Visit note: warehouse operator, mobile racks

They run the warehouse themselves and repair everything in their own workshop. People now walk to the racks; they want the racks to come to the pickers. They need a low, flat, driverless vehicle that drives under a standing rack, lifts it off the floor, carries it and sets it down. We would build 300 a year.

**Racks.** 1,400 x 1,000 mm, flat underneath at 280 mm, on corner legs with 900 mm clear between them. Up to 600 kg in all, with the centre of gravity up to 800 mm high and 80 mm off the middle. Lifted feet must clear the floor by 20 mm, within 3 s. The vehicle must not stick out beyond the rack.

**Driving.** 1.2 m/s laden. It turns on the spot in 1,500 mm aisles while the rack stays square to the row. At the pick station the rack makes a quarter turn within 4 s, as often as wanted, in either direction.

**Site.** Dry, dusty concrete with humps and dips of 10 mm. Code labels are already on the floor and under the middle of each rack. People share the aisles, so ISO 3691-4 applies.

**Power.** An 8-hour shift on one charge, moving about a third of the time. Their charging stations give 48 V through two contacts 44 mm apart, 108 mm above the floor.

**Repairs.** Wheels, drives and batteries are what they change most. One fitter should change a battery alone, and a wheel or its drive without stripping the vehicle. He must also be able to open it when it has no power. The workshop hoist limits the vehicle to 230 kg. One person must be able to move a stranded vehicle out of an aisle, even with a flat battery.

The designer's answer:

**What the rack asks of the vehicle**

The rack's underside is at 280 mm and its legs leave 900 mm. I set the lowered height at 250 and the width at 800, which leaves 30 above and 50 on each side. A stroke of 72 then raises the feet by 42. The length is 1,150 over the bumpers.

The vehicle may weigh 230 kg. I expect 180 to 200 and use 200 for the loads, so 800 kg or 7.85 kN stands on the floor when laden.

A 1,400 x 1,000 rack has a diagonal of 1,720 mm and can't turn in a 1,500 aisle. The top therefore has to turn against the body. The body itself sweeps about 1,190.

The floor codes and rack codes both want a camera on the central axis, one looking down and one up. That keeps the middle of the machine open, and it rules out a central lifting screw.

**Keeping the drive wheels on a bad floor**

Two driven wheels at mid-length let the vehicle turn about its own centre, with a caster at each corner. On a rigid frame, six wheels lose a drive wheel in the first dip. Sprung drive wheels would need about 3.7 kN of spring force for the laden stop, but the empty vehicle weighs only 2 kN and would be lifted off its casters.

So I let the load press the wheels down. On each side a rocker carries the drive unit at one end and a rear caster at the other, pivoted 150 behind the wheel and 250 ahead of the caster. The front casters share a beam on a central pivot, so the body stands on three points. The drive wheels get 400/550 x 250/400 = 45% of the body's load, plus their own weight, about 3.7 kN in all. The rockers swing 2.5 degrees each way, which follows a 12 mm hump or dip under the wheels.

A safety stop at 1.2 m/s² needs 800 x 1.2 = 960 N, or a friction of 0.26 before weight shifts forward. I estimate 0.29 with it. A load 80 forward raises that to about 0.35, so the dusty floor's friction must be measured.

The front beam's worst load is 2.1 kN at rest, plus 0.86 for a load 80 forward (600 x 9.81 x 0.08/0.55), plus 0.94 from braking (600 x 1.2 x 0.72/0.55, measured from the rockers' pivots with the rack lifted). That makes 3.9 kN, or 2 kN a caster, against a rating of 300 kg.

Each 180 mm wheel has a 750 W, 48 V servo and a 20:1 hub reducer whose taper bearings carry the wheel. At 3,000 rpm that gives 1.41 m/s. The rated 45 N m gives 500 N a wheel, 1,000 N for both. I need 157 N to roll, at 2%, and 400 N to accelerate at 0.5 m/s².

The reducer's seat in the 19 mm rocker arm is 108 wide. The motor's chamfered flange measures 106.6 across its corners, so with the wheel off and two leads unplugged, motor and reducer come out together on the wheel's side after six M8 screws.

**Lifting 600 kg in the height that is left**

Pad, deck, slewing ring and frame plate take 62 of the 250 mm. Four screw jacks would fit below, but they need a belt or chain to stay in step, and that is one more wearing part for the workshop.

I choose a crank and linkage. A connecting rod turns a cross shaft with two bell cranks, tie rods bring a second shaft along, and four links push the lift frame up. Half a turn of a 36 mm crank gives the 72 stroke. A 30 mm crank would do on a level floor, but it would leave the feet only 15 clear over a 10 mm hump, and 9 with both front casters in a dip. The crank ends at dead centre both ways, so the brake holds little there. The upper lift switch changes at 54, and the motor's encoder counts the last 18.

Load, frame and deck come to about 6.4 kN, so the crank needs about 6.4 x 36 = 230 N m. A 750 W servo through 150:1 gives 300 rated, and half a turn takes 1.5 s at full speed. The motor's 3.2 N m brake holds 480 N m at the crank if the lift stops halfway.

Four 19 mm posts keep the frame upright in acetal bushes that run dry. Their bore is 20.2, because the brackets are bent sheet and the posts splay under load. The price is about a millimetre of sideways play.

**Turning the rack**

A four-point slewing ring carries the deck, and its 200 mm bore leaves the upward camera its view. A 400 W servo, a 40:1 right-angle reducer and an 18-tooth pinion on the ring's 135 teeth make 300:1, which gives 60 degrees a second.

The rack's inertia is 600 x (1.4² + 1.0²)/12 = 148 kg m². Reaching that speed in one second takes 155 N m, and 280 is rated. Nothing electrical turns with the deck, so it turns endlessly without a slip ring.

The deck is 19 mm aluminium, thinned to 10 at its rim and pocketed below. The same plate in steel would weigh almost three times as much, about 40 kg more, and could take the vehicle past the hoist's limit.

**How 300 a year shapes the pieces**

- **Chassis, rockers and beam:** S235, laser-cut, tabbed and welded. Welding pulls plates out of line, so the main pivots are stub axles in spherical bearings, which tolerate it.
- **Pins and axles:** C45, turned and hardened.
- **Large covers:** vacuum-formed ABS, because moulds of that size don't pay at this number. This asks for 3 degrees of draft and trimmed edges.
- **Wheel caps, arch halves and lamp lenses:** small and used two or four at a time, so they are injection-moulded.
- **Trays:** bent galvanised sheet.
- **Bought:** motors, reducers, casters, slewing ring, battery, drivers, sensors and safety controller.

**People in the aisle**

A scanner at the nose watches a 1.4 m field. From 1.4 m/s the stop takes 1.4²/(2 x 1.2) = 0.82 m. With friction of only 0.3 and the load 100 forward, I estimate 0.99 m. The rack's edge is 0.21 ahead of the scanner, so only 0.2 m or 0.14 s is left for the response. The field has to be recalculated with it, and lengthened if short.

Behind and beside the vehicle only the bumpers count as guards, and the middle 550 mm of each side has none. Reversing and turning on the spot are therefore held to 0.1 m/s at the wheel, and a quarter turn of the body takes 5.6 s. I accept that loss of time.

**Cables, assembly and repair**

Leads run in trays along both sides and across the rear, over rubber trims. Only three go to the lift frame, and they roll in a lying U.

The welded chassis takes its bumpers and the front beam, then the rockers with their drives. The lift shafts, crank and links follow, then electronics, battery, trays, wheels and arches. The lift frame is lowered on complete with its turning drive. Covers, tail door and deck close the vehicle.

The 14 kg battery slides out over two runners, behind a tail door with four screws, once its eight plugs and its own two screws are out. For work without power, twelve rubber plugs come out of the pad and twelve screws free the deck. That bares every hood screw.

**Check against the brief**

- **Fit under the rack:** met in line with the rack, at 250 high, 800 wide and 1,150 long. Missed while the rack is turned across the body: nose and tail then stick out 75 each, and the body's corners up to 95 on the way. Does the operator allow this? Only a body that sweeps under 1,000 would avoid it.
- **600 kg, off centre:** to be tested. I estimate 130 MPa in the chassis, and 170 when a caster strikes an edge, against a yield of 235. The welds' fatigue isn't calculated yet.
- **Feet 20 mm clear:** met by calculation on a level floor and over one hump. On a level floor 72 - 30 leaves 42, and about 37 if the deck's corners carry everything and sag by the estimated 4.5. Over a 10 mm hump about 27 remain, and with both front casters in a 10 mm dip 21 do: the front feet hang 850 ahead of the rockers' pivots and the casters roll 520 ahead, so the feet sink 10 x 850/520 = 16. As the sag is a guess, the dip's 21 isn't shown until it is measured. With a hump under the feet as well, 11 remain: they pass over it, but short of the 20. That takes a crank of about 41.
- **Lift within 3 s:** met, 1.5 s plus ramps; a second for each makes 2.5.
- **1.2 m/s:** met, 1.4.
- **1,500 aisle, rack square:** met, 1,190 swept.
- **Quarter turn of the rack within 4 s:** met, about 2.5 s.
- **10 mm humps and dips:** met for one at a time, 12 under a drive wheel. Several at once can put a rocker or the beam on its stop: to be tested. With both front casters in a dip, the bumper sinks 10 x 725/520 = 14 of its 20 and hits a hump ahead: the lower edges of the front bumper and rail must lie 5 higher, and the floor plate 1.
- **Codes:** to be tested. Both cameras have an open view. Dust can settle on the upward window and enter by the floor's camera hole, which still needs a seal and a cleaning plan.
- **Charging contacts:** met in place, 44 apart and 108 high. They lie 20 behind the bumper's face, so the station has to reach in over it. Does the operator's do so, at a voltage that suits LiFePO4?
- **8 hours:** to be tested. 48 V x 30 Ah allows 180 W on average. I count 90 for driving and about 70 for electronics, which is close. Aged to 80%, the pack allows 144 and misses: it needs 160 x 8/(48 x 0.8) = 33.3 Ah, plus the added scanners' share.
- **ISO 3691-4:** missed when reversing or turning with a rack on. The rack reaches 125 past the bumpers at each end and 100 at each side, so it touches a person first. Without a rack, each side's bare middle is a gap too. The pick station must be closed to people while a rack moves there; shared aisles can't be, so safety scanners must also watch behind and beside vehicle and rack, and stop wheels and deck before anyone is touched. Where they fit, and what they take from the battery, has to be worked out. The rest is to be tested.
- **230 kg:** met on the estimate of 200, to be weighed.
- **Repairs by one fitter:** to be tested. The drive motors' plugs sit behind the rocker arms, and a way to reach them with the covers on has yet to be found.
- **Opening without power:** met, as long as no rack stands on or over the deck. Under a rack it is missed until the rack is jacked onto blocks, the brakes are lifted, if need be with the hand-carried pack below, and the vehicle is rolled out, which has to be tried with 600 kg.
- **Moving a stranded vehicle:** to be tested, with a live battery and with a flat one. A live battery lifts the wheel brakes while a guarded button, only 88 above the floor, is held. A flat one can't, so a hand-carried 48 V pack of 2 Ah comes with the vehicles. One person takes off the tail door and moves the auxiliary lead from the battery to this pack, which then feeds the converter, the safety controller and the brakes; the button works as before. The two 24 V rails take 7 A at most, about 190 W with losses, so the pack's 96 Wh last half an hour. With no rack on it, the vehicle can also be lifted by eyes in its four blocks.

One more weak spot is the light nose. I estimate that it lifts if a full load stands about 190 aft of the middle, or 150 while accelerating. The brief's 80 stays inside that.

The added scanners, the hand-carried pack and the other changes named above aren't in the model below yet. It can't be released without them, a pick station that is closed while racks move, the operator's answers, and the calculations and tests named above, the one with the jacks among them.

design.py (build123d, millimetres) builds the pieces and their assembly, and ends with product, the parts list, where each made piece names the folder of its shop programs. Its other words: bodies: what moves as one, the first standing still; joins: how the copies of a body hold; joints: a tree, each at 0 in the pose drawn; stops: copies that meet at the end of a range; loops: pins that close a linkage; couples: gears, screws, belts and cables; rolls: how it runs on the floor; cables: drawn only; order: each copy with the way it comes from, and how far; show: about six seconds of the product at work; along: threaded on before the wire is fixed; carries: the load of its use; yearly: how many are made in a year; spec: the ratings, loads, sizes and flows of such a product; drives: what moves each axis; tools: tool points with their payload. Part 1 of 5:

FILE: design.py
"""Under-ride lifting AGV: two driven wheels on rockers, a bell-crank lift and a turning deck. The nose is at -x, the left side at -y."""
import math
from functools import cache

from build123d import *


UP, DOWN, FORE, AFT = (0, 0, 1), (0, 0, -1), (-1, 0, 0), (1, 0, 0)
SIDES = (-1, 1)  # left, right
BASE = (Align.CENTER, Align.CENTER, Align.MIN)
TOP = (Align.CENTER, Align.CENTER, Align.MAX)
CLEAR = {3: 3.4, 4: 4.5, 5: 5.5, 6: 6.6, 8: 9, 12: 12.5}  # clearance holes by thread
SUNK = {5: 11.4, 6: 13.6, 8: 18.4}  # countersinks for ISO 10642
CLINCH = {3: 4.2, 4: 5.4, 6: 8.7}  # holes for self-clinching nuts and standoffs
LEAD_IN, RELIEF_W, RELIEF_DEPTH = 0.5, 1.5, 0.3  # the relief lies at each ground shoulder

# Stock thicknesses
TRAY_T, STRIP_T, FLOOR_T, ANGLE_T, WALL_T, PLATE_T, ARM_T, LEVER_T = 1.9, 2.66, 4.76, 4.76, 6.35, 9.53, 12.7, 19.05

# Body in plan: bowed ends, a short land, round corners, straight sides
BODY_X, BODY_Y, END_R, CORNER_R, LAND = 565, 390, 720, 150, 6
END_ANGLE = math.degrees(math.asin((BODY_Y - CORNER_R) / math.hypot(END_R - CORNER_R, LAND)) - math.atan2(LAND, END_R - CORNER_R))
CORNER_X = BODY_X - END_R + (END_R - CORNER_R) * math.cos(math.radians(END_ANGLE)) - LAND * math.sin(math.radians(END_ANGLE))
CORNER_Y = BODY_Y - CORNER_R

# White shells
SHELL_Z, SHOULDER_Z, SHELL_TOP, SHELL_T, SHELL_DRAFT, SHOULDER_ANGLE, SHOULDER_R = 48, 146, 163, 3.8, 3, 43, 10
FLANGE_INSET, EAR_R = 46, 13
BROW_Z, BROW_Y, TONGUE_Z, TONGUE_Y, TONGUE_ROOT_Y, TRIM_R = 120, 312, 80, 75, 115, 7
BEVEL_DEPTH, BEVEL_LEAN, BEVEL_R, BEVEL_FROM, BEVEL_TO, BEVEL_RUN_OUT = 2.6, 14, 12.7, 9.5, 30, 45
NOSE_WINDOW, NOSE_WINDOW_Z = (110, 46), 112
SCANNER_WELL, SCANNER_WELL_X = (86, 90), -495

# Black hoods
HOOD_INSET, HOOD_TOP, HOOD_T, HOOD_DRAFT, HOOD_EDGE_R, HOOD_GAP = 20, 216, 3, 3, 8, 1
CROWN, CROWN_R, CROWN_ROOT_R = (890, 710), 215, 3
APRON_TOP = SHELL_TOP + HOOD_T
LIP_X, LIP_Y, LIP_ROOT_X, LIP_ROOT_Y = -553, 85, -520, 135
CORNER_RECESS, CORNER_RECESS_DEPTH = 32, 1  # round the screw at each front corner
FORMED_OVER = 0.06  # room for a formed wall, which comes out thickest where it first meets the tool
HATCH_X, HATCH_Y, HATCH_R = (-233, 258), 274, 30  # the lift frame passes its edge with the 25 mm finger gap of ISO 13854
COVER_SIDE_INSET, COVER_SIDE_X, COVER_ANGLES = 54, -195, (14, 78)
COVER_REACH, COVER_BRACKET_W, COVER_TAB, COVER_SLOT_W, HOOD_HOLE = 19, 30, 14, 4, 8  # the hoods' holes leave room for welding and warmth

# Rails, fascias, lamps, bumpers and buttons; angles are those of the outline's normal from the nose
RAIL_INSET, RAIL_Z, RAIL_TOP, RAIL_END_X, RAIL_PANEL_TOP, RAIL_PANEL_ANGLE = 12, 21, 76, -120, 114, 28
FASCIA_T, FASCIA_Z, FASCIA_TOP, FASCIA_ANGLE = 3, 47, 140, 30
STOP_ANGLE, BUTTON_ANGLE, BUTTON_Z, STOP_HOLE, BUTTON_HOLE = 19.8, 23.4, 88, 22.5, 16.2  # 22 mm panel hole to IEC 60947-5-1
LAMP_Z, LAMP_H, LAMP_PROUD, LAMP_T, LAMP_ANGLE, LAMP_END_X, LAMP_PULL = 62, 26, 5, 2.5, 30.5, -244, 60
BUMPER_Z, BUMPER_TOP, BUMPER_PROUD, BUMPER_END_X, BUMPER_SCREW_Z, BUMPER_SCREWS = 20, 46, 10, -275, 35, (-90, -50, -8, 8, 50, 90)
CARRIER_T, CARRIER_W, CARRIER_NECK, CARRIER_CHANNEL = 4, 16, 13, (3, 9)  # the rubber is clipped over this T-strip and the heads of its screws
LAMP_LEAD_X, BUMPER_LEAD_X, LEAD_HOLE = -275, -300, 8
LIFTING_X, LIFTING_Y, LIFTING_Z = 228, BODY_Y + 2, 33  # four M8 swivel eyes seat here, outside the shells, to tow the vehicle or lift it under a spreader
LIFTING_BAR, LIFTING_L, LIFTING_THREAD, LIFTING_PLAY = 25.4, 42, 16, 0.6

# Tail door: the battery slides out through it on two runners, over the bumper
DOOR_X, DOOR_Y, DOOR_LIP_X, DOOR_ANGLE, DOORWAY_Y, SILL_Z, DOOR_SCREW_Y, DOOR_SCREW_ZS = 529, 140, 511, 11.7, 124, 47, 132, (64, 136)
DOOR_FRAME_X = DOOR_X - TRAY_T - WALL_T
BATTERY_Z, RUNNER_Y, RUNNER_TOP, HOOK_L, HOOK_Z, HOOK_H, BATTERY_SCREW_X, RUNNER_THREAD = 48, 100, 51, 10, 61, 8, 511, 9
CHARGE_WINDOW, CHARGE_Z, CHARGE_PROUD, REAR_SENSOR_Z, REAR_SENSOR_HOLE, DOOR_EARS = (40, 20), 108, 26, 160, 14, (-55, 55)

# Drive wheels and arches
WHEEL_R, WHEEL_W, WHEEL_Y, RIM_R, RIM_BORE_R, WEB_T, HUB_PILOT_D = 90, 50, 334, 82, 75, 8, 60
WHEEL_PCD, JACK_PCD, CAP_PCD, CAP_R, CAP_T, CAP_RIM_Z = 96, 96, 76, 73.5, 2.5, 8
RIM_GROOVES, RIM_GROOVE_W, RIM_GROOVE_DEPTH = (10, 34), 6, 1.5  # these grooves and the knurl beside them key the tread to its rim
ARCH_IN_R, ARCH_FACE_R, ARCH_R, ARCH_BACK_Y, ARCH_BEVEL_Y, ARCH_FACE_Y, ARCH_T = 98, 103, 116, 348, 384, 398, 3
ARCH_SCREWS, ARCH_FOOT, ARCH_LEAN, ARCH_FOOT_DRAFT, ARCH_SEAM_DRAFT = [(-128, 354), (-128, 367)], (20, 26, 3.5), 0.6, 0.26, 2.5
ARCH_STAY_X, ARCH_STAY_Z, ARCH_STAY_L, ARCH_BOSS_D, INSERT_D, INSERT_L = 37, 191.5, 50, 10, 5, 8  # a stay ties each half's crown to the cable tray

# Chassis
FLOOR_Z, TAB, TAB_DEPTH, TAB_PLAY = 28, 30, 3, 0.2
WALL_IN, WALL_TOP, WALL_END_X, WALL_TABS = 188, 170, 440, (-300, -150, 75, 200, 345)
WALL_OUT = WALL_IN + WALL_T
RIB_XS, RIB_TOP, RIB_TABS = (-214, 102, 297), 112, (-110, 110)
RIB_PEAK, RIB_PEAK_YS = 156, (-76, -58, 40, 180)  # the front rib rises behind the motor plate, beside the connecting rod, and stays deep over its window
WHEEL_NOTCH_X, WHEEL_NOTCH_Y, WHEEL_NOTCH_R, CAMERA_HOLE, CASTER_HOLE = 85, 292, 30, 110, 146
OUTRIGGER_TAB, CHEEK_TABS, MOTOR_WINDOW, WINDOW_R = 245, (160, 255), (-53, 47, 35, 145), 10
LIFT_NOTCH, LIFT_NOTCH_Z, OUTRIGGER_TIP = (70, 52), 70, 66  # a driver reaches the lift reducer's screws through the side wall's notch
RIB_WINDOW, LOOP_WINDOW, CHEEK_WINDOW = (66, 170, 42, 96), (120, 200, 40, 82), (227, 277, 50, 100)  # cables pass these, over an edge trim

# Pivots: a hardened and ground stub axle in a spherical bearing, which takes up what the welds pull the chassis plates out of line
AXLE_D, AXLE_PILOT, AXLE_JOURNAL, AXLE_FLANGE_D, AXLE_FLANGE_T, AXLE_PCD, AXLE_L, END_PLAY = 20, 19.95, 14.98, 50, 6, 36, 23, 0.5
AXLE_SHOULDER, STOP_L = WALL_T + 1.5, 27
PIVOT_BORE, PIVOT_D, PIVOT_W, PIVOT_RING_W, PIVOT_SPHERE = 15, 26, 12, 9, 22  # GE15C to ISO 12240-1: 16 kN, tilts 8 degrees
PIVOT_SEAT = 25.97  # a press fit for its outer ring
TUBE_D, TUBE_BORE, TUBE_HOLE = 38.1, 22.225, 38.4
SPIGOT_D, SPIGOT_SEAT, SPIGOT_HOLE, SHAFT_FLAT, FLAT_PLAY = 34.94, 35, 35.2, 15.5, 0.1  # a plate stops on its tube's shoulder for welding; on the lift shafts a flat clocks it
HUB_GAP = AXLE_SHOULDER - WALL_T + END_PLAY + (PIVOT_W - PIVOT_RING_W) / 2

# Suspension
CASTER_X, CASTER_Y, CASTER_H, CASTER_R, CASTER_TRAIL, CASTER_PLATE_T, CASTER_HOLES = 400, 272, 105, 37.5, 27, 7, (80, 64)
PAD_TOP = CASTER_H + PLATE_T
# The drive wheels carry 48% of the laden weight, and the safety stop asks a friction of 0.29 of them. With 600 kg centred 900 high the nose stays down
# to 2.4 m/s2, twice that stop; past it the body settles on the rockers' stops, and the rear casters are the tipping line.
ROCKER_X, ROCKER_Z, ROCKER_OUT, ROCKER_HUB_L = 150, 120, 322, 130
ROCKER_FOOT, PAD_TAB, TAP_ROOM = 56, 6, 11  # the arm stands on its caster pad between the screws, and leaves room for the tap
CHEEK_IN = WALL_OUT + ROCKER_HUB_L + 2 * HUB_GAP
ROCKER_SHOULDER = ROCKER_OUT - LEVER_T - (WALL_OUT + CHEEK_IN) / 2
BEAM_Z, BEAM_SOLE, BEAM_HUB_L, GUSSET_Y = 120, 98, 50, 42
BEAM_GAP = 1.5  # each side wall's nose stands this far behind the beam, and takes a caster's knock off the short pivot
BULKHEAD_X, BEAM_CHEEK_X = -CASTER_X + BEAM_HUB_L / 2 + HUB_GAP, -CASTER_X - BEAM_HUB_L / 2 - HUB_GAP
BEAM_SWING, ROCKER_SWING, STOP_ARM, STOP_SLOPE = 2, 2.5, 110, 6  # a drive wheel follows a hump or dip of 12 mm; on the stops the rear bumper still clears the floor
TOE_TOP = round(BEAM_SOLE - WALL_OUT * math.tan(math.radians(BEAM_SWING)), 1)  # the beam comes down on the toe of a side wall
SWING_HOLE = round(AXLE_PILOT + 2 * STOP_ARM * math.radians(ROCKER_SWING), 1)  # the stop's pin in this hole ends a rocker's swing both ways
DRIVE_PILOT_D, DRIVE_PCD, DRIVE_ADAPTER, DRIVE_OUTPUT, DRIVE_RATIO = 108, 126, 24, 38, 20  # the motor passes the seat, and comes out on the wheel's side with its reducer
DRIVE_FLANGE_R, DRIVE_FLANGE_T, DRIVE_HUB_R = 70, 14, 54

# Servo motors: flange, pilot, bolt circle, shaft, shaft length, body length, screw
SERVO_750, SERVO_400 = (80, 70, 90, 19, 35, 160, 6), (60, 50, 70, 14, 30, 130, 5)

# Lift: each arm swings through twice RISE at REACH from its shaft
RISE, REACH, SHAFT_Z, LINK_X, LINK_L, EYE_R = 36, 72, 85, 180, 115, 16
SHAFT_XS = (REACH - LINK_X, REACH + LINK_X)
BELL_IN, PIN_D, PIN_COLLAR, PIN_BUSH_D, PIN_BUSH_L, PIN_BUSH_FLANGE, PIN_PLAY = 134, 16, 5, 20, 12, 2.5, 0.15
WAVE_BORE, WAVE_D, WAVE_T, WAVE_GAP = 16.5, 22, 0.3, 0.7  # a wave spring, 1.3 high when free, presses with 55 N under each clip, and keeps links and lugs upright while the frame is off; drawn flat
PIN_SEAT, PIN_JOURNAL, CRANK_PIN_SEAT, CRANK_PIN_JOURNAL = 16.04, 15.97, 20.05, 19.98  # as ground
LUG_Z, LUG_SCREWS = SHAFT_Z - RISE + LINK_L, (-15, 15)
ROD_L, ROD_ANGLE, ROD_EYE_R, CRANK_PIN_D, CRANK_COLLAR = 170, 12, 27, 20, 2
BALL_D, BALL_W, BALL_RING_W, BALL_SPHERE, ROD_LIP = 35, 16, 12, 29, 0.6  # spherical bearing GE20C, and the lip that it seats on
BALL_SEAT = 34.96  # a press fit for its outer ring, which keeps the rod in line
CRANK_Y, CRANK_D, CRANK_PILOT_D, CRANK_PILOT_DEPTH, CRANK_PCD, CRANK_DOWEL_ANGLE = -62, 110, 86, 3, 63, 157.5
LIFT_PILOT_D, LIFT_PCD, LIFT_FLANGE_AT, LIFT_REDUCER_L, LIFT_RATIO = 105, 126, 22, 144, 150
LIFT_SEAT_D, LIFT_SCREW_HOLE, LIFT_FLANGE_T = 105.6, 7, 12  # the seat has room for the pull of the welds; the rod's spherical bearings take up the rest
POST_X, POST_Y, POST_D, POST_L, POST_SEAT, POST_SEAT_D = 185, 230, 19.05, 114, 3, 20.2  # a post floats in its seat, and is tightened once it stands in its bearing
GUIDE_BORE, GUIDE_D, GUIDE_L, GUIDE_PCD, GUIDE_FLANGE_D, GUIDE_FLANGE_T = 20.2, 28, 14, 40, 50, 4  # short and wide, as the posts splay 0.5 under full load and their brackets are only bent
GUIDE_TOP, GUIDE_SCREW_Z, GUIDE_SCREWS = 177, 158, (-195, -100, 100, 195)
SWITCH_ZS, SWITCH_X = (84, 131), -218  # the upper switch changes at 54 of the stroke, and the motor's encoder counts the rest

# Deck
DECK_X, DECK_Y, DECK_END_R, DECK_CORNER_R, DECK_TOP, PAD_T, DECK_HOLE = 520, 372, 800, 150, 250, 3, 270
DECK_T, DECK_RIM_T, DECK_RIM_W, DECK_SCREWS = 19.05, 10, 45, 12  # the plate is thicker behind its rim
DECK_Z = DECK_TOP - PAD_T - DECK_T
PAD_HOLE, PAD_PLUG_D = 20, 20.4  # a plug in the pad over each of the deck's screws
LABEL_X, LABEL = 400, (76, 118)
DECK_POCKETS, POCKET_DEPTH, POCKET_R = [(385, 50, 220, 88), (400, 150, 160, 88), (253, 311, 150, 90), (86, 291, 160, 130)], 15, 14  # they leave a solid arm toward each corner
WELL, WELL_R, WELL_DEPTH, WELL_HOLE, SURROUND_D, SURROUND_T, SURROUND_PCD, SURROUND_SPACER = (116, 140), 10, 38, 76, 264, 3, 240, 13

# Deck turn
MODULE, RING_TEETH, PINION_TEETH, BACKLASH, PINION_ANGLE, PINION_W, PINION_BORE, KEY_W, TURN_RATIO = 2.5, 135, 18, 0.08, 20, 20, 16, 5, 40
PINION_HUB_D, PINION_HUB_L, KEY_L = 30, 5.5, 25  # the key bears 93 MPa at the rated torque
RING_H, RING_STEP, RING_BORE, RACE_D, RING_D, TOOTH_W, INNER_PCD, OUTER_PCD = 26, 4, 200, 266, 324, 18, 232, 298
DOWEL_ANGLE, DOWEL_TIGHT, DOWEL_FREE = 22.5, 5.97, 6.03
FRAME_TOP = DECK_Z - RING_H - RING_STEP
FRAME_Z, PINION_Z = FRAME_TOP - PLATE_T, FRAME_TOP + 1.5
CENTRES = MODULE * (RING_TEETH + PINION_TEETH) / 2
TURN_DROP, TURN_ADAPTER, TURN_PILOT_D, TURN_PCD = 75, 45, 50, 70
GUARD_R, GUARD_LOBE_R, GUARD_H, GUARD_T, GUARD_FLANGE, GUARD_HOLE, GUARD_PEEP, GUARD_SCREW = 179, 34, 27, 2.5, 20, 332, 24, (144, 125)
ZERO_R, ZERO_ANGLE, FLAG_R, FLAG, FLAG_SCREWS = 240, -27, 249, (38, 32), [(11, -9), (11, 9)]  # the flag's screws pass 10 mm outside the switch

# Trays and brackets
CABLE_TRAY_X, CABLE_TRAY_Y, CABLE_TRAY_SCREWS = 200, (270, 319), [(-100, 252), (0, 252), (100, 252)]
TIE_SPAN, TIE_H, TIE_Y, TIE_XS = 34, 22, 292, range(-180, 181, 90)
CROSS_TRAY_L, CROSS_TRAY_TOP, CROSS_TRAY_SCREWS, CROSS_TRAY_SCREW_Z, CROSS_TIE, CROSS_TIES = 256, 184, (-46, 46), 80, 26, (-110, 0, 110)
SHELF_X, SHELF_L, SHELF_TOP, SHELF_OUT, SHELF_SCREW_Z, SHELF_SCREWS = 348, 184, 168, 301, 156, (-40, 40)
BRIDGE, BRIDGE_TOP, LIGHT_D, LIGHT_HOLE, LIGHT_POSTS, LIGHT_SPACER, UPPER_LIGHT_TURN = (90, 120), 130, 100, 32, 60, 35, 200
NOSE_STAND, NOSE_STAND_X, NOSE_STAND_TOP, SCANNER_X, DEPTH_CAMERA_X = (82, 110), -503, 128, -492, -534
BOARD, BOARD_T, BOARD_Y, BOARD_SCREWS, BOARD_POST = (160, 88), 1.6, 256, (150, 78), 10
CONTROLLER_Y, SCANNER_SCREWS, DEPTH_CAMERA_SCREWS = 250, 44, (-30, 30)

# Away from the trays, ties that are pushed into holes of the plates hold the leads off the steel; a turn of 0 runs them along x
PUSH_HOLE, PUSH_STEM, PUSH_SADDLE, TIE_W, TIE_T = 6.5, 6, 4, 4.8, 1.2
SMALL, LARGE = 12, 20  # inside a tie's loop
LOOP_X, LOOP_TIE_YS, LOOP_Y, LOOP_R = 128, (-4, 14), 141, 60  # the service loop is tied twice to the lift frame and twice to the base plate
FLOOR_TIES = [(-482, -178, 90, SMALL), (-412, -152, 0, LARGE), (-316, -235, 90, SMALL), (-340, 104, 0, SMALL), (-240, 104, 0, SMALL), (-80, 88, 0, SMALL), (-20, 106, 0, SMALL), (66, 150, 0, SMALL),
              *[(LOOP_X, y, 90, LARGE) for y in (*LOOP_TIE_YS, -130)], (150, 225, 45, SMALL)]  # x, y, turn, loop
OUTER_TIES, INNER_TIES = [(236, 138, 90, LARGE), (310, 136, 0, LARGE), (415, 136, 0, LARGE)], [(348, 156, 0, LARGE), (420, 156, 0, LARGE)]  # on the side walls: x, z, turn, loop
BULKHEAD_TOP, BULKHEAD_TIES, BULKHEAD_TIE_Z, BULKHEAD_EAR = 150, (125, 213), 180, 11  # five ears lead the harness across, ahead of the lift drive and above the beam
GUIDE_TIES, GUIDE_TIE_Y, OUTRIGGER_TIE, DOOR_TIE_Z = (-140, -50, 50, 140), 252, (272, 68), 82
TRAY_TRIM_L, SHELF_TRIM_L, WALL_TRIM_L, WALL_TRIM_X, WALL_TRIM_Z = 40, 90, 34, 237, 128  # edge trims where leads pass the end of a tray, shelf or side wall

# Bought boxes that stand on two ears: length, width, height
BOXES = {"driver": (140, 34, 88), "battery": (190, 240, 160), "converter": (110, 36, 70), "contactor": (44, 44, 58), "fuse": (44, 26, 30), "block": (36, 40, 36),
         "switch": (70, 56, 28), "controller": (146, 88, 34), "camera": (44, 44, 30), "safety": (110, 44, 72), "precharge": (60, 36, 30), "chopper": (80, 40, 36)}
EAR, EAR_T, BATTERY_EAR_T = 14, 3, 5
DRIVER_X, DRIVER_YS, BATTERY_X = -222, (283, 327), 406
FLOOR_BOXES = {"converter": (380, -162, 0), "contactor": (415, 162, 0), "block": (475, 170, 90), "switch": (-465, 112, 0),
               "safety": (-290, -153, 0), "precharge": (225, 270, 0), "chopper": (225, -270, 0)}  # x, y, turn
TAP_FUSE, TAP_FUSE_AT, TAP_FUSE_SCREW, TAP_FUSE_THREAD = (30, 14, 18), (-6, 13), (-9, 0), 9  # on top of the contactor
FUSES, SPEAKER, SPEAKER_SCREWS = [(342, 162, 0), (468, -165, 90)], (-465, -112), 50


def polar(radius, angle):
    return radius * math.cos(math.radians(angle)), radius * math.sin(math.radians(angle))


def circle_of(diameter, count, start=0.0):
    return [polar(diameter / 2, start + 360 * k / count) for k in range(count)]


def corners(dx, dy):
    return [(sx * dx / 2, sy * dy / 2) for sx in SIDES for sy in SIDES]


def moved(points, x, y, turn=0.0):
    c, s = polar(1, turn)
    return [(x + c * u - s * v, y + s * u + c * v) for u, v in points]


def at(x, y, z, way=UP, x_dir=None):
    """A place whose own z points along way."""
    return Location(Plane((x, y, z), x_dir or ((0, 1, 0) if way[0] else (1, 0, 0)), way))


def lengthwise(y0, thickness):
    """The place of a plate drawn in (x, z) that stands from y0 to y0 + thickness."""
    return at(0, max(y0, y0 + thickness), 0, (0, -1, 0))


def crosswise(x0, side=1, thickness=WALL_T):
    """The place of a plate drawn in (y, z) that stands from x0 aft; side -1 turns it round."""
    return at(x0, 0, 0, AFT) if side > 0 else at(x0 + thickness, 0, 0, FORE, (0, -1, 0))


def rim_point(angle, inset):
    """The point of the front half's outline, inset, where its normal is turned by angle from the nose toward +y."""
    if abs(angle) <= END_ANGLE:
        x, y = polar(END_R - inset, angle)
        return END_R - BODY_X - x, y
    x, y = polar(CORNER_R - inset, angle)
    return -CORNER_X - x, math.copysign(CORNER_Y, angle) + y


def on_rim(angle, inset, z):
    """A place on the outline with its own z pointing outward and its own y up."""
    c, s = polar(1, angle)
    return at(*rim_point(angle, inset), z, (-c, s, 0), (-s, -c, 0))


def on_side(x, side, inset, z):
    return at(x, side * (BODY_Y - inset), z, (0, side, 0), (-side, 0, 0))


def ears(kind):
    return [(side * (BOXES[kind][0] + EAR) / 2, 0) for side in SIDES]


HALVES = (Rot(0, 0, 0), Rot(0, 0, 180))  # front, rear
LEVER_PIN = moved([(-RISE, REACH)], 0, 0, ROD_ANGLE)[0]
CRANK_X, CRANK_Z = moved([(-ROD_L, REACH)], SHAFT_XS[0], SHAFT_Z, ROD_ANGLE)[0]
ROCKER_STOP = moved([polar(STOP_ARM, STOP_SLOPE)], ROCKER_X, ROCKER_Z)[0]
MOTOR_PLATE_Y = CRANK_Y + LIFT_FLANGE_AT
PINION_AT, ZERO_AT = polar(CENTRES, PINION_ANGLE), polar(ZERO_R, ZERO_ANGLE)
DOWELS = [polar(pcd / 2, DOWEL_ANGLE) for pcd in (INNER_PCD, OUTER_PCD)]  # the first sets the gears' centre distance, the second clocks the deck
CRANK_SCREWS, CRANK_DOWEL = circle_of(CRANK_PCD, 8)[1:], polar(CRANK_PCD / 2, CRANK_DOWEL_ANGLE)
COVER_PLACES = [on_side(COVER_SIDE_X, side, COVER_SIDE_INSET, 0) for side in SIDES] + [on_rim(side * angle, FLANGE_INSET, 0) for angle in COVER_ANGLES for side in SIDES]
COVER_SCREWS = [(place.position.X, place.position.Y) for place in COVER_PLACES]
COVER_BRACKETS = [half * place * Rot(-90, 0, 0) for half in HALVES for place in COVER_PLACES]
BULKHEAD_TIE_YS = sorted([0, *(side * y for side in SIDES for y in BULKHEAD_TIES)])
DRIVERS = [(DRIVER_X, side * y, 0) for side in SIDES for y in DRIVER_YS]
SWITCH_FEET = [(SWITCH_X - 20, -POST_Y + dy) for dy in (-11, 11)]

# Sections of the bent pieces: the middle of the sheet in (y, z), thickness, inside radius
SECTIONS = {
    "guide": ([(WALL_OUT + ANGLE_T / 2, GUIDE_SCREW_Z - 12), (WALL_OUT + ANGLE_T / 2, GUIDE_TOP - ANGLE_T / 2), (CABLE_TRAY_Y[0] - 3, GUIDE_TOP - ANGLE_T / 2)], ANGLE_T, 5),
    "cable tray": ([(242, TRAY_T / 2), (CABLE_TRAY_Y[1], TRAY_T / 2), (CABLE_TRAY_Y[1], 22)], TRAY_T, 2),
    "cross tray": ([(0, CROSS_TRAY_SCREW_Z - 10), (0, CROSS_TRAY_TOP - TRAY_T / 2), (CROSS_TIE + TIE_SPAN / 2 + 7, CROSS_TRAY_TOP - TRAY_T / 2)], TRAY_T, 2),
    "shelf": ([(WALL_OUT + TRAY_T / 2, SHELF_SCREW_Z - 10), (WALL_OUT + TRAY_T / 2, SHELF_TOP - TRAY_T / 2), (SHELF_OUT, SHELF_TOP - TRAY_T / 2)], TRAY_T, 2),
    "cover": ([(-COVER_REACH, FLOOR_Z - TAB_DEPTH), (-COVER_REACH, SHELL_TOP - SHELL_T - STRIP_T / 2), (9, SHELL_TOP - SHELL_T - STRIP_T / 2)], STRIP_T, 3),
    "switch": ([(-32, STRIP_T / 2), (0, STRIP_T / 2), (0, SWITCH_ZS[1] + 14 - FLOOR_Z)], STRIP_T, 3),
    "door": ([(DOOR_X - TRAY_T / 2, BATTERY_Z), (DOOR_X - TRAY_T / 2, HOOD_TOP - TRAY_T / 2), (DOOR_LIP_X, HOOD_TOP - TRAY_T / 2)], TRAY_T, 5),
    **{name: ([(y, z) for side in SIDES for y, z in [(side * (span / 2 + 22), TRAY_T / 2), (side * span / 2, TRAY_T / 2), (side * span / 2, top - FLOOR_Z - TRAY_T / 2)][::-side]], TRAY_T, 2)
       for name, span, top in (("bridge", BRIDGE[1], BRIDGE_TOP), ("nose stand", NOSE_STAND[1], NOSE_STAND_TOP))},
}
BRIDGE_FEET, NOSE_STAND_FEET = corners(60, BRIDGE[1] + 28), corners(50, NOSE_STAND[1] + 28)


# ---------------------------------------------------------------- features shared by many pieces

def bores(diameter, points, z0=-300, z1=300):
    """Round holes along z at the given (x, y)."""
    with Locations(*[(x, y, z0) for x, y in points]):
        Cylinder(diameter / 2, z1 - z0, align=BASE, mode=Mode.SUBTRACT)


def countersinks(diameter, points, z, way=1):
    with Locations(*[at(x, y, z, (0, 0, -way)) for x, y in points]):
        Cone(diameter / 2, 0.5, diameter / 2 - 0.5, align=BASE, mode=Mode.SUBTRACT)


def seats(diameter, points, thickness):
    """Close-fitting through holes with a lead-in on both faces."""
    bores(diameter, points)
    countersinks(diameter + 2 * LEAD_IN, points, thickness)
    countersinks(diameter + 2 * LEAD_IN, points, 0, -1)


def axle_seat(x, z):
    seats(AXLE_D, [(x, z)], WALL_T)
    bores(5, moved(circle_of(AXLE_PCD, 3, -90), x, z))


def rounded(points):
    """A face through (x, y) or (x, y, corner radius)."""
    with BuildSketch() as sketch:
        with BuildLine():
            Polyline(*[p[:2] for p in points], close=True)
        make_face()
        for p in points:
            if len(p) > 2:
                fillet(sketch.vertices().sort_by_distance((p[0], p[1], 0))[0], p[2])
    face = sketch.face()
    return face if face.normal_at().Z > 0 else -face


def tapered(face, z, height, angle):
    """A face of the plan that rises from z, its sides leaning in by angle."""
    with BuildSketch() as sketch:
        with BuildLine():
            add(face.outer_wire())
        make_face()
    return Pos(0, 0, z) * Solid.extrude_taper(sketch.face(), (0, 0, height), angle)


def mirrored(half):
    return [*half, *[(-p[0], *p[1:]) for p in reversed(half)]]


def tabs(places):
    """Tabs under a standing plate that locate it in the base plate."""
    with Locations(*[(u, FLOOR_Z) for u in places]):
        Rectangle(TAB, 2 * TAB_DEPTH)


def windows(*boxes):
    for u0, u1, v0, v1 in boxes:
        with Locations(((u0 + u1) / 2, (v0 + v1) / 2)):
            RectangleRounded(u1 - u0, v1 - v0, WINDOW_R, mode=Mode.SUBTRACT)


def arm(a, radius_a, b, radius_b):
    """Two circles and the web between their tangents."""
    heading = math.degrees(math.atan2(b[1] - a[1], b[0] - a[0]))
    spread = math.degrees(math.acos((radius_a - radius_b) / math.dist(a, b)))
    on = lambda centre, radius, angle: moved([polar(radius, heading + angle)], *centre)[0]
    with BuildSketch() as sketch:
        with BuildLine():
            ThreePointArc(on(a, radius_a, spread), on(a, radius_a, 180), on(a, radius_a, -spread))
            Line(on(a, radius_a, -spread), on(b, radius_b, -spread))
            ThreePointArc(on(b, radius_b, -spread), on(b, radius_b, 0), on(b, radius_b, spread))
            Line(on(b, radius_b, spread), on(a, radius_a, spread))
        make_face()
    return sketch.face()


def turned(profile):
    """A solid of revolution about z through (r, z) or (r, z, corner radius)."""
    with BuildPart() as part:
        revolve(Plane.XZ * rounded(profile), Axis.Z)
    return part.part


def ground_seat(diameter, end, shoulder, chamfer):
    """(r, z) of a pin's ground seat, from its chamfered end to the relief at its shoulder."""
    r, way = diameter / 2, math.copysign(1, shoulder - end)
    return [(r - chamfer, end), (r, end + way * chamfer), (r, shoulder - way * RELIEF_W), (r - RELIEF_DEPTH, shoulder - way * RELIEF_W), (r - RELIEF_DEPTH, shoulder)]


def bent(name, length):
    """A length of one of SECTIONS, along x."""
    line, thickness, radius = SECTIONS[name]
    ways = [(Vector(*b) - Vector(*a)).normalized() for a, b in zip(line, line[1:])]
    normals = [Vector(-w.Y, w.X) for w in ways]
    faces = []
    for side in SIDES:
        face = []
        for k, point in enumerate(line):
            before, after = max(k - 1, 0), min(k, len(ways) - 1)
            p = Vector(*point) + (normals[before] + normals[after] * (before != after)) * side * thickness / 2
            inside = ways[before].cross(ways[after]).Z * side > 0
            face.append((p.X, p.Y) if before == after else (p.X, p.Y, radius + thickness * (not inside)))
        faces += face[::side]
    with BuildPart() as part:
        extrude(Plane.YZ * rounded(faces), length / 2, both=True)
    return part.part


def rim_path(inset, start, end):
    """The front half's outline between two angles; an end that is given as (side, x) lies on that straight side."""
    first, last = (90 * e[0] if isinstance(e, tuple) else e for e in (start, end))
    breaks = [first, *(a for a in (-END_ANGLE, END_ANGLE) if first < a < last), last]
    with BuildLine() as path:
        tip = (start[1], start[0] * (BODY_Y - inset)) if isinstance(start, tuple) else None
        for a, b in zip(breaks, breaks[1:]):
            points = [rim_point(angle, inset) for angle in (a + 1e-9, (a + b) / 2, b - 1e-9)]
            if tip:
                Line(tip, points[0])
            ThreePointArc(*points)
            tip = points[2]
        if isinstance(end, tuple):
            Line(tip, (end[1], end[0] * (BODY_Y - inset)))
    return path.wire()


def band(inset, thickness, start, end):
    """The face between the outline at inset and a further thickness inside."""
    outer, inner = rim_path(inset, start, end), rim_path(inset + thickness, start, end)
    ends = [Edge.make_line(v, inner.vertices().sort_by_distance(v)[0]) for v in (outer @ 0, outer @ 1)]
    face = Face(Wire([*outer.edges(), *inner.edges(), *ends]))
    return face if face.normal_at().Z > 0 else -face


def along_rim(section, start, end):
    """A section in (distance outside the outline, z), swept along the outline."""
    place = on_side(start[1], start[0], 0, 0) if isinstance(start, tuple) else on_rim(start, 0, 0)
    with BuildPart() as part:
        sweep(place * Rot(0, -90, 0) * section, rim_path(0, start, end))
    return part.part


@cache
def plan(inset):
    half = rim_path(inset, -90, 90)
    sides = [Edge.make_line((-CORNER_X, side * (BODY_Y - inset)), (CORNER_X, side * (BODY_Y - inset))) for side in SIDES]
    face = Face(Wire([*half.edges(), *half.rotate(Axis.Z, 180).edges(), *sides]))
    return face if face.normal_at().Z > 0 else -face


def radial_holes(diameter, places):
    with Locations(*places):
        Cylinder(diameter / 2, 30, mode=Mode.SUBTRACT)


def gear(teeth):
    """An involute spur gear's outline, 20 degrees, with a tooth on +x."""
    pitch = MODULE * teeth / 2
    base, tip, root = pitch * math.cos(math.radians(20)), pitch + MODULE, pitch - 1.25 * MODULE
    involute = lambda r: math.tan(math.acos(min(base / r, 1))) - math.acos(min(base / r, 1))
    half = lambda r: math.degrees((math.pi * MODULE / 2 - BACKLASH) / (2 * pitch) + involute(pitch) - involute(r))
    foot = root + 0.45 * MODULE
    radii = [foot + (tip - foot) * k / 4 for k in range(5)]
    heel = min(half(foot) + math.degrees(0.4 * MODULE / root), 170 / teeth)
    tooth = [Edge.make_line(polar(tip, -half(tip)), polar(tip, half(tip))), Edge.make_line(polar(root, heel), polar(root, 360 / teeth - heel))]
    for side in SIDES:
        flank = [polar(r, side * half(r)) for r in radii]
        tooth.append(Edge.make_spline(flank) if teeth < 50 else Edge.make_three_point_arc(*flank[::2]))
        tooth.append(Edge.make_three_point_arc(flank[0], polar(root + 0.14 * MODULE, side * (0.7 * half(foot) + 0.3 * heel)), polar(root, side * heel)))
    face = Face(Wire([edge.rotate(Axis.Z, 360 * k / teeth) for k in range(teeth) for edge in tooth]))
    return face if face.normal_at().Z > 0 else -face

# ---------------------------------------------------------------- skin

@cache
def shell_form(depth):
    """The body's closed form, depth below the shells' outer face."""
    lean, slope = math.tan(math.radians(SHELL_DRAFT)), math.tan(math.radians(SHOULDER_ANGLE))
    wall_in, shoulder_in = depth * math.hypot(1, lean), depth * math.hypot(1, slope)
    knee, foot = SHOULDER_Z - (shoulder_in - wall_in) / (slope - lean), SHELL_Z - 10
    with BuildPart() as part:
        add(tapered(plan(wall_in + (foot - SHELL_Z) * lean), foot, knee - foot, SHELL_DRAFT))
        add(tapered(plan(wall_in + (knee - SHELL_Z) * lean), knee, SHELL_TOP - depth - knee, SHOULDER_ANGLE))
        fillet([e for e in part.edges() if e.bounding_box().size.Z < 0.01 and e.center().Z > foot + 1], SHOULDER_R - depth)
    return part.part


def arch_cutout():
    """What the covers leave free round a wheel arch, in (x, z)."""
    with BuildSketch() as sketch:
        SlotCenterToCenter(2 * WHEEL_R, 2 * (ARCH_R + HOOD_GAP), rotation=90)
    return sketch.face()


def fascia_opening():
    """In (y, z)."""
    return rounded(mirrored([(TONGUE_Y, TONGUE_Z, TRIM_R), (TONGUE_ROOT_Y, BROW_Z, TRIM_R), (BROW_Y, BROW_Z, TRIM_R), (BROW_Y, 0)]))


def lamp_opening():
    """In (x, z)."""
    top = LAMP_Z + LAMP_H / 2 + 2
    return rounded([(-BODY_X, 0), (LAMP_END_X + 3, 0), (LAMP_END_X + 3, top, TRIM_R), (-BODY_X, top)])


def nose_window():
    """In (y, z)."""
    with BuildSketch() as sketch:
        with Locations((0, NOSE_WINDOW_Z)):
            RectangleRounded(*NOSE_WINDOW, TRIM_R)
    return sketch.face()


def scanner_well():
    with BuildSketch() as sketch:
        with Locations((SCANNER_WELL_X, 0)):
            RectangleRounded(*SCANNER_WELL, TRIM_R)
    return sketch.face()


def shell_opening():
    with BuildSketch() as sketch:
        add(plan(FLANGE_INSET))
        add(scanner_well())
        with Locations(*COVER_SCREWS):
            Circle(EAR_R, mode=Mode.SUBTRACT)
        fillet([v for v in sketch.vertices() if min(math.dist((v.X, v.Y), p) for p in COVER_SCREWS) < EAR_R + 0.1], TRIM_R)
    return sketch.face()


def bevel_path(side):
    """The middle of the bevel that runs out above each half of the fascia."""
    inset = (BROW_Z - SHELL_Z) * math.tan(math.radians(SHELL_DRAFT)) + BEVEL_DEPTH - BEVEL_R
    end = Vector(*rim_point(BEVEL_TO, inset))
    path = Wire([*rim_path(inset, BEVEL_FROM, BEVEL_TO).edges(), Edge.make_line(end, end + Vector(*polar(BEVEL_RUN_OUT, 90 - BEVEL_TO)))])
    return path if side > 0 else path.mirror(Plane.XZ)


@cache
def make_shell():
    with BuildPart() as part:
        add(shell_form(0))
        add(shell_form(SHELL_T), mode=Mode.SUBTRACT)
        split(bisect_by=Plane.XY.offset(SHELL_Z))
        split(bisect_by=Plane.YZ.offset(-50), keep=Keep.BOTTOM)
        extrude(Pos(0, 0, SHOULDER_Z) * shell_opening(), 30, mode=Mode.SUBTRACT)
        bores(CLEAR[6], COVER_SCREWS)
        extrude(Plane.XZ * arch_cutout(), BODY_Y + 10, both=True, mode=Mode.SUBTRACT)
        extrude(Plane.YZ.offset(-CASTER_X) * fascia_opening(), -200, mode=Mode.SUBTRACT)
        for side in SIDES:
            extrude(Plane.XZ.offset(side * (BROW_Y - 10)) * lamp_opening(), side * 100, mode=Mode.SUBTRACT)
            add(tapered(Face(bevel_path(side).offset_2d(BEVEL_R)), BROW_Z - 0.2, 14, BEVEL_LEAN), mode=Mode.SUBTRACT)
        extrude(Plane.YZ.offset(-BODY_X) * nose_window(), 15, mode=Mode.SUBTRACT)
    return part.part


def rear_shell(side):
    """One side of a shell, as far as the tail door; drawn at the nose, like the whole one."""
    shell = make_shell()
    with BuildPart() as part:
        add(shell)
        split(bisect_by=Plane((0, side * (DOOR_Y + HOOD_GAP), 0), z_dir=(0, side, 0)))
    return part.part


def make_left_rear_shell():
    return rear_shell(1)


def make_right_rear_shell():
    return rear_shell(-1)


def hood_dome(outline, depth, foot):
    with BuildPart() as part:
        add(tapered(outline, foot, HOOD_TOP - depth - foot, HOOD_DRAFT))
        fillet(part.edges().group_by(Axis.Z)[-1], HOOD_EDGE_R - depth)
    return part.part


@cache
def front_hood_form(depth):
    with BuildSketch() as outline:
        RectangleRounded(CROWN[0] - 2 * depth, CROWN[1] - 2 * depth, CROWN_R - depth)
    with BuildPart() as part:
        add(shell_form(depth - HOOD_T))
        add(hood_dome(outline.face(), depth, SHELL_TOP - 1))
        flat = part.faces().filter_by(Plane.XY).sort_by(Axis.Z)[-2]
        fillet(flat.inner_wires()[0].edges(), CROWN_ROOT_R + depth)
    return part.part


@cache
def rear_hood_form(depth):
    return hood_dome(plan(HOOD_INSET + depth - 10 * math.tan(math.radians(HOOD_DRAFT))), depth, SHELL_TOP - 10)


def front_hood_outline():
    """The top panel follows the shoulder, with a lip that runs down it ahead of the scanner."""
    with BuildSketch() as sketch:
        add(plan(HOOD_INSET))
        add(rounded([(LIP_X, -LIP_Y), (LIP_ROOT_X, -LIP_ROOT_Y), (LIP_ROOT_X, LIP_ROOT_Y), (LIP_X, LIP_Y)]))
        fillet([v for v in sketch.vertices() if abs(v.Y) < LIP_ROOT_Y and v.X < 0], TRIM_R)
    return sketch.face()


def hatch():
    return rounded([(x, y, HATCH_R) for x, y in ((HATCH_X[0], -HATCH_Y), (HATCH_X[1], -HATCH_Y), (HATCH_X[1], HATCH_Y), (HATCH_X[0], HATCH_Y))])


def make_front_hood():
    with BuildPart() as part:
        add(front_hood_form(0))
        add(front_hood_form(HOOD_T), mode=Mode.SUBTRACT)
        extrude(Pos(0, 0, SHOULDER_Z) * front_hood_outline(), 100, mode=Mode.INTERSECT)
        split(bisect_by=Plane.YZ.offset(-HOOD_GAP / 2), keep=Keep.BOTTOM)
        extrude(hatch(), DECK_TOP, mode=Mode.SUBTRACT)
        extrude(Plane.XZ * arch_cutout(), BODY_Y, both=True, mode=Mode.SUBTRACT)
        extrude(scanner_well(), DECK_TOP, mode=Mode.SUBTRACT)
        bores(CORNER_RECESS, COVER_SCREWS[-2:], APRON_TOP - CORNER_RECESS_DEPTH)
        bores(HOOD_HOLE, COVER_SCREWS)
    return part.part


def door_notch():
    front, half = DOOR_LIP_X - HOOD_GAP, DOOR_Y + HOOD_GAP
    return rounded([(front, -half, TRIM_R), (BODY_X, -half, TRIM_R), (BODY_X, half, TRIM_R), (front, half, TRIM_R)])


def make_rear_hood():
    with BuildPart() as part:
        add(rear_hood_form(0))
        add(rear_hood_form(HOOD_T), mode=Mode.SUBTRACT)
        split(bisect_by=Plane.XY.offset(SHELL_TOP + 0.5))
        split(bisect_by=Plane.YZ.offset(HOOD_GAP / 2))
        extrude(hatch(), DECK_TOP, mode=Mode.SUBTRACT)
        extrude(Plane.XZ * arch_cutout(), BODY_Y, both=True, mode=Mode.SUBTRACT)
        extrude(door_notch(), DECK_TOP, mode=Mode.SUBTRACT)
        bores(HOOD_HOLE, moved(COVER_SCREWS, 0, 0, 180))
    return part.part


ARCH_INSIDE = [(-ARCH_IN_R, ARCH_FACE_Y - ARCH_T), (1.3 - ARCH_FACE_R, ARCH_FACE_Y - ARCH_T), (ARCH_T + ARCH_LEAN - ARCH_R, ARCH_BEVEL_Y - 1.2, 2), (ARCH_T - ARCH_R, ARCH_BACK_Y)]


def round_wheel(points):
    """A section in (x, y), run up from the floor and over the wheel to the seam."""
    with BuildPart() as part:
        revolve(Pos(0, 0, WHEEL_R) * rounded(points), Axis((0, 0, WHEEL_R), (0, 1, 0)), 90)
        extrude(Pos(0, 0, FLOOR_Z) * rounded(points), WHEEL_R - FLOOR_Z)
        split(bisect_by=Plane((-HOOD_GAP / 2, ARCH_BACK_Y, 0), z_dir=(*polar(1, ARCH_SEAM_DRAFT), 0)), keep=Keep.BOTTOM)
    return part.part


ARCH_BOSS_Y = CABLE_TRAY_Y[1] + TRAY_T / 2 + ARCH_STAY_L
ARCH_BOSS = at(-ARCH_STAY_X, ARCH_BOSS_Y, ARCH_STAY_Z, (0, 1, 0))


def arch_boss():
    half = ARCH_T / 2
    within = round_wheel([(half - ARCH_R, ARCH_BACK_Y), (half + ARCH_LEAN - ARCH_R, ARCH_BEVEL_Y - 0.6), (0.6 - ARCH_FACE_R, ARCH_FACE_Y - half), (-ARCH_IN_R, ARCH_FACE_Y - half), (-ARCH_IN_R, ARCH_BACK_Y)])
    with BuildPart() as part:
        with Locations(ARCH_BOSS):
            Cone(ARCH_BOSS_D / 2, ARCH_BOSS_D / 2 + 0.3, ARCH_FACE_Y - ARCH_BOSS_Y, align=BASE)
        add(within, mode=Mode.INTERSECT)
    return part.part


def arch_hollow():
    return round_wheel([*ARCH_INSIDE, (4 - ARCH_IN_R, ARCH_BACK_Y)])


def arch_boss_core():
    hollow = arch_hollow()
    with BuildPart() as part:
        with Locations(ARCH_BOSS):
            Cone(INSERT_D / 2 - 0.02, INSERT_D / 2 - 0.3, ARCH_FACE_Y - ARCH_BOSS_Y, align=BASE)
        add(hollow, mode=Mode.INTERSECT)
    return part.part


def make_right_arch():
    """The front half of the right arch; turned round, it is the rear half of the left one."""
    (length, width, height), boss, core = ARCH_FOOT, arch_boss(), arch_boss_core()
    with BuildPart() as part:
        add(round_wheel([(-ARCH_R, ARCH_BACK_Y), (ARCH_LEAN - ARCH_R, ARCH_BEVEL_Y, 5), (-ARCH_FACE_R, ARCH_FACE_Y, 3), (-ARCH_IN_R, ARCH_FACE_Y), *ARCH_INSIDE]))
        for y, less in ((ARCH_BACK_Y, 0), (ARCH_BACK_Y + width, ARCH_FOOT_DRAFT)):  # foot
            with BuildSketch(Plane.XZ.offset(-y)):
                with Locations((1 - ARCH_R, FLOOR_Z)):
                    Rectangle(length + 1 - less, height - less, align=(Align.MAX, Align.MIN))
        loft()
        fillet([e for e in part.edges(Select.NEW) if e.center().Y > ARCH_BACK_Y + 1 and e.center().Z > FLOOR_Z + 1 and e.center().X < 1 - ARCH_R], 1.2)
        bores(CLEAR[4], ARCH_SCREWS)
        add(boss)
        add(core, mode=Mode.SUBTRACT)
    return part.part


def make_left_arch():
    with BuildPart() as part:
        add(make_right_arch().mirror(Plane.XZ))
    return part.part


def button_holes(*sides):
    radial_holes(STOP_HOLE, [on_rim(side * STOP_ANGLE, RAIL_INSET, BUTTON_Z) for side in sides])
    radial_holes(BUTTON_HOLE, [on_rim(side * BUTTON_ANGLE, RAIL_INSET, BUTTON_Z) for side in sides])


def fascia(end, top):
    with BuildPart() as part:
        extrude(Pos(0, 0, FASCIA_Z) * band(RAIL_INSET - FASCIA_T, FASCIA_T, -FASCIA_ANGLE, end), top - FASCIA_Z)
        button_holes(-1)
    return part.part


def make_front_fascia():  # of a black acrylic that is clear to the depth camera's infrared
    return fascia(FASCIA_ANGLE, FASCIA_TOP)


def make_rear_fascia():  # turned over, it fits the other side of the tail door
    return fascia(-DOOR_ANGLE, 2 * BUTTON_Z - FASCIA_Z)


def make_tail_door():  # faces +y as drawn
    with BuildPart() as part:
        add(bent("door", 2 * DOOR_Y))
        fillet(part.edges().filter_by(Axis.Z).group_by(Axis.Y)[0], TRIM_R - HOOD_GAP)
        with BuildSketch(Plane.XZ.offset(-DOOR_X)):
            with Locations((0, CHARGE_Z)):
                RectangleRounded(*CHARGE_WINDOW, 3)
        extrude(amount=TRAY_T, mode=Mode.SUBTRACT)
        wall_holes(REAR_SENSOR_HOLE, [0], REAR_SENSOR_Z, DOOR_X)
        for z in DOOR_SCREW_ZS:
            wall_holes(CLEAR[5], [side * DOOR_SCREW_Y for side in SIDES], z, DOOR_X)
        for z in (CHARGE_Z, REAR_SENSOR_Z):
            wall_holes(CLINCH[4], DOOR_EARS, z, DOOR_X)
    return part.part


def lamp_form(depth):
    """The lens as a solid, depth below its outer face, reaching behind the rail's face; its middle lies on z = 0."""
    half, back, face = LAMP_H / 2 - depth, -RAIL_INSET - 3, LAMP_PROUD - depth
    section = rounded([(back, -half), (face, 1 - half, 7 - depth), (face, half - 1, 7 - depth), (back, half)])
    with BuildPart() as part:
        add(along_rim(section, END_ANGLE + 0.5, (1, LAMP_END_X + 30)))
        for end, turn in ((rim_point(LAMP_ANGLE, RAIL_INSET), LAMP_PULL + 92), ((LAMP_END_X, BODY_Y - RAIL_INSET), LAMP_PULL - 92)):
            c, s = polar(1, turn)
            split(bisect_by=Plane((*end, 0), z_dir=(-c, s, 0)).offset(depth))
    return part.part


def make_lamp_lens():
    with BuildPart() as part:
        add(lamp_form(0))
        add(lamp_form(LAMP_T), mode=Mode.SUBTRACT)
        extrude(plan(RAIL_INSET), LAMP_H, both=True, mode=Mode.SUBTRACT)
    return part.part


def make_lamp_strip():
    with BuildPart() as part:
        extrude(band(RAIL_INSET - 2.5, 2.5, LAMP_ANGLE + 5, (1, LAMP_END_X - 10)), 6, both=True)
    return part.part


def carrier_section(channel=None):
    """The T-strip; with a channel, the slot for it and its screws in the rubber."""
    half = [(0, CARRIER_NECK / 2), (CARRIER_T / 2, CARRIER_NECK / 2), (CARRIER_T / 2, CARRIER_W / 2), (CARRIER_T, CARRIER_W / 2)]
    half += [(CARRIER_T, channel[1] / 2), (CARRIER_T + channel[0], channel[1] / 2)] if channel else []
    return rounded([(u - RAIL_INSET, BUMPER_SCREW_Z - side * v) for side in SIDES for u, v in half[::-side]])


def make_bumper_carrier():
    with BuildPart() as part:
        add(along_rim(carrier_section(), (-1, BUMPER_END_X - 3), (1, BUMPER_END_X - 3)))
        radial_holes(CLEAR[4], [on_rim(angle, RAIL_INSET, BUMPER_SCREW_Z) for angle in BUMPER_SCREWS])
        radial_holes(LEAD_HOLE, [on_side(BUMPER_LEAD_X, side, RAIL_INSET, BUMPER_SCREW_Z) for side in SIDES])
    return part.part

def make_bumper():
    back, mid = -RAIL_INSET, (BUMPER_Z + BUMPER_TOP) / 2
    section = rounded([(back, BUMPER_Z), (BUMPER_PROUD, BUMPER_Z, 5), (BUMPER_PROUD, mid - 1.5, 3), (BUMPER_PROUD - 4, mid - 1), (BUMPER_PROUD - 4, mid + 1),
                       (BUMPER_PROUD - 1, mid + 1.5, 2), (BUMPER_PROUD - 1, BUMPER_TOP, 6), (back, BUMPER_TOP)])
    with BuildPart() as part:
        add(along_rim(section, (-1, BUMPER_END_X), (1, BUMPER_END_X)))
        add(along_rim(carrier_section(CARRIER_CHANNEL), (-1, BUMPER_END_X - 2), (1, BUMPER_END_X - 2)), mode=Mode.SUBTRACT)
    return part.part


def wheel_cap_form(depth):
    """The dished face as a solid; z = 0 is the rim's web."""
    return turned([(0, -1), (CAP_R - depth + 0.3, -1), (CAP_R - depth - 0.5, 22 - depth, 5 - depth), (62, 22 - depth, 8), (48, 17 - depth, 8), (22, 17 - depth, 6), (16, 19.5 - depth, 6), (0, 19.5 - depth)])


def wheel_cap_wells():
    with BuildPart() as part:
        with Locations(*[(x, y, CAP_T) for x, y in circle_of(CAP_PCD, 4, 22.5)]):
            Cone(4.4, 4.9, 16, align=BASE)
    return part.part


def make_wheel_cap():
    with BuildPart() as part:
        add(wheel_cap_form(0))
        add(wheel_cap_form(CAP_T), mode=Mode.SUBTRACT)
        split(bisect_by=Plane.XY.offset(CAP_RIM_Z))
        with Locations(*circle_of(CAP_PCD, 4, 22.5)):
            Cone(6.3, 6.8, 15.5, align=BASE)
        fillet([e for e in part.edges(Select.NEW) if e.is_closed], 1)
        add(wheel_cap_wells(), mode=Mode.SUBTRACT)
        fillet([e for e in part.edges() if e.is_closed and abs(e.center().Z - CAP_T) < 0.01], 0.7)
        bores(CLEAR[4], circle_of(CAP_PCD, 4, 22.5))
    return part.part


def deck_outline(inset=0.0):
    x = DECK_X - DECK_END_R + math.sqrt((DECK_END_R - inset) ** 2 - (DECK_Y - inset) ** 2)
    with BuildSketch() as sketch:
        with BuildLine():
            for side in SIDES:
                ThreePointArc((side * x, inset - DECK_Y), (side * (DECK_X - inset), 0), (side * x, DECK_Y - inset))
                Line((-x, side * (DECK_Y - inset)), (x, side * (DECK_Y - inset)))
        make_face()
        fillet(sketch.vertices(), DECK_CORNER_R - inset)
    face = sketch.face()
    return face if face.normal_at().Z > 0 else -face


DECK_HOLES, FLAG_HOLES, FLAG_THREAD = circle_of(OUTER_PCD, DECK_SCREWS), moved(moved(FLAG_SCREWS, FLAG_R, 0), 0, 0, ZERO_ANGLE), 8


def make_deck():
    with BuildPart() as part:
        extrude(Pos(0, 0, DECK_T) * deck_outline(), -DECK_RIM_T)
        extrude(deck_outline(DECK_RIM_W), DECK_T - DECK_RIM_T)
        bores(DECK_HOLE, [(0, 0)])
        with BuildSketch():
            for x, y, length, width in DECK_POCKETS:
                with Locations(*corners(2 * x, 2 * y)):
                    RectangleRounded(length, width, POCKET_R)
        extrude(amount=POCKET_DEPTH, mode=Mode.SUBTRACT)
        bores(CLEAR[8], DECK_HOLES)
        countersinks(SUNK[8], DECK_HOLES, DECK_T)
        bores(DOWEL_FREE, DOWELS[1:])
        with Locations(*FLAG_HOLES):
            add(tapped(4, FLAG_THREAD), mode=Mode.SUBTRACT)
    return part.part


def make_deck_pad():
    with BuildPart() as part:
        with BuildSketch():
            add(deck_outline(1))
            Circle(DECK_HOLE / 2, mode=Mode.SUBTRACT)
            with Locations((LABEL_X, 0)):
                RectangleRounded(*LABEL, 5, mode=Mode.SUBTRACT)
        extrude(amount=PAD_T)
        bores(PAD_HOLE, DECK_HOLES)
    return part.part


def make_pad_plug():  # with the plugs picked out, the deck comes off without power and bares every hood screw
    with BuildPart() as part:
        Cylinder(PAD_PLUG_D / 2, PAD_T, align=BASE)
    return part.part


@cache
def surround_form(wall):
    """The camera well bottom up, on the flange's visible face at z = 0."""
    with BuildPart() as part:
        with Locations((0, 0, wall)):
            Box(SURROUND_D + 30, SURROUND_D + 30, 20, align=TOP)
        with BuildSketch():
            RectangleRounded(WELL[0] + 2 * wall, WELL[1] + 2 * wall, WELL_R + wall)
        extrude(amount=WELL_DEPTH + wall, taper=HOOD_DRAFT)
        fillet(part.edges().group_by(Axis.Z)[-1], 4 + wall)
        fillet(part.faces().filter_by(Plane.XY).sort_by(Axis.Z)[-2].inner_wires()[0].edges(), 5 - wall)
    return part.part


def make_camera_surround():
    with BuildPart() as part:
        add(surround_form(SURROUND_T))
        add(surround_form(0), mode=Mode.SUBTRACT)
        Cylinder(SURROUND_D / 2, 200, mode=Mode.INTERSECT)
        bores(WELL_HOLE, [(0, 0)])
        bores(CLEAR[4], circle_of(SURROUND_PCD, 4, 67.5))
    return part.part


def make_camera_window():
    with BuildPart() as part:
        Cylinder(WELL_HOLE / 2 + 12, 2, align=BASE)
    return part.part


# ---------------------------------------------------------------- chassis weldment
# The standing plates are reamed and tapped flat, and welded on a jig whose mandrels pass through their axle seats.

FLOOR_TAPS = [*(p for place in DRIVERS for p in moved(ears("driver"), *place)), *(p for kind, place in FLOOR_BOXES.items() for p in moved(ears(kind), *place)),
              *(p for place in FUSES for p in moved(ears("fuse"), *place)), *moved(corners(SPEAKER_SCREWS, SPEAKER_SCREWS), *SPEAKER),
              *BRIDGE_FEET, *moved(NOSE_STAND_FEET, NOSE_STAND_X, 0), *SWITCH_FEET]
ARCH_TAPS = [p for x, y in ARCH_SCREWS for p in corners(2 * x, 2 * y)]
BATTERY_TAPS = [(BATTERY_SCREW_X, side * RUNNER_Y) for side in SIDES]
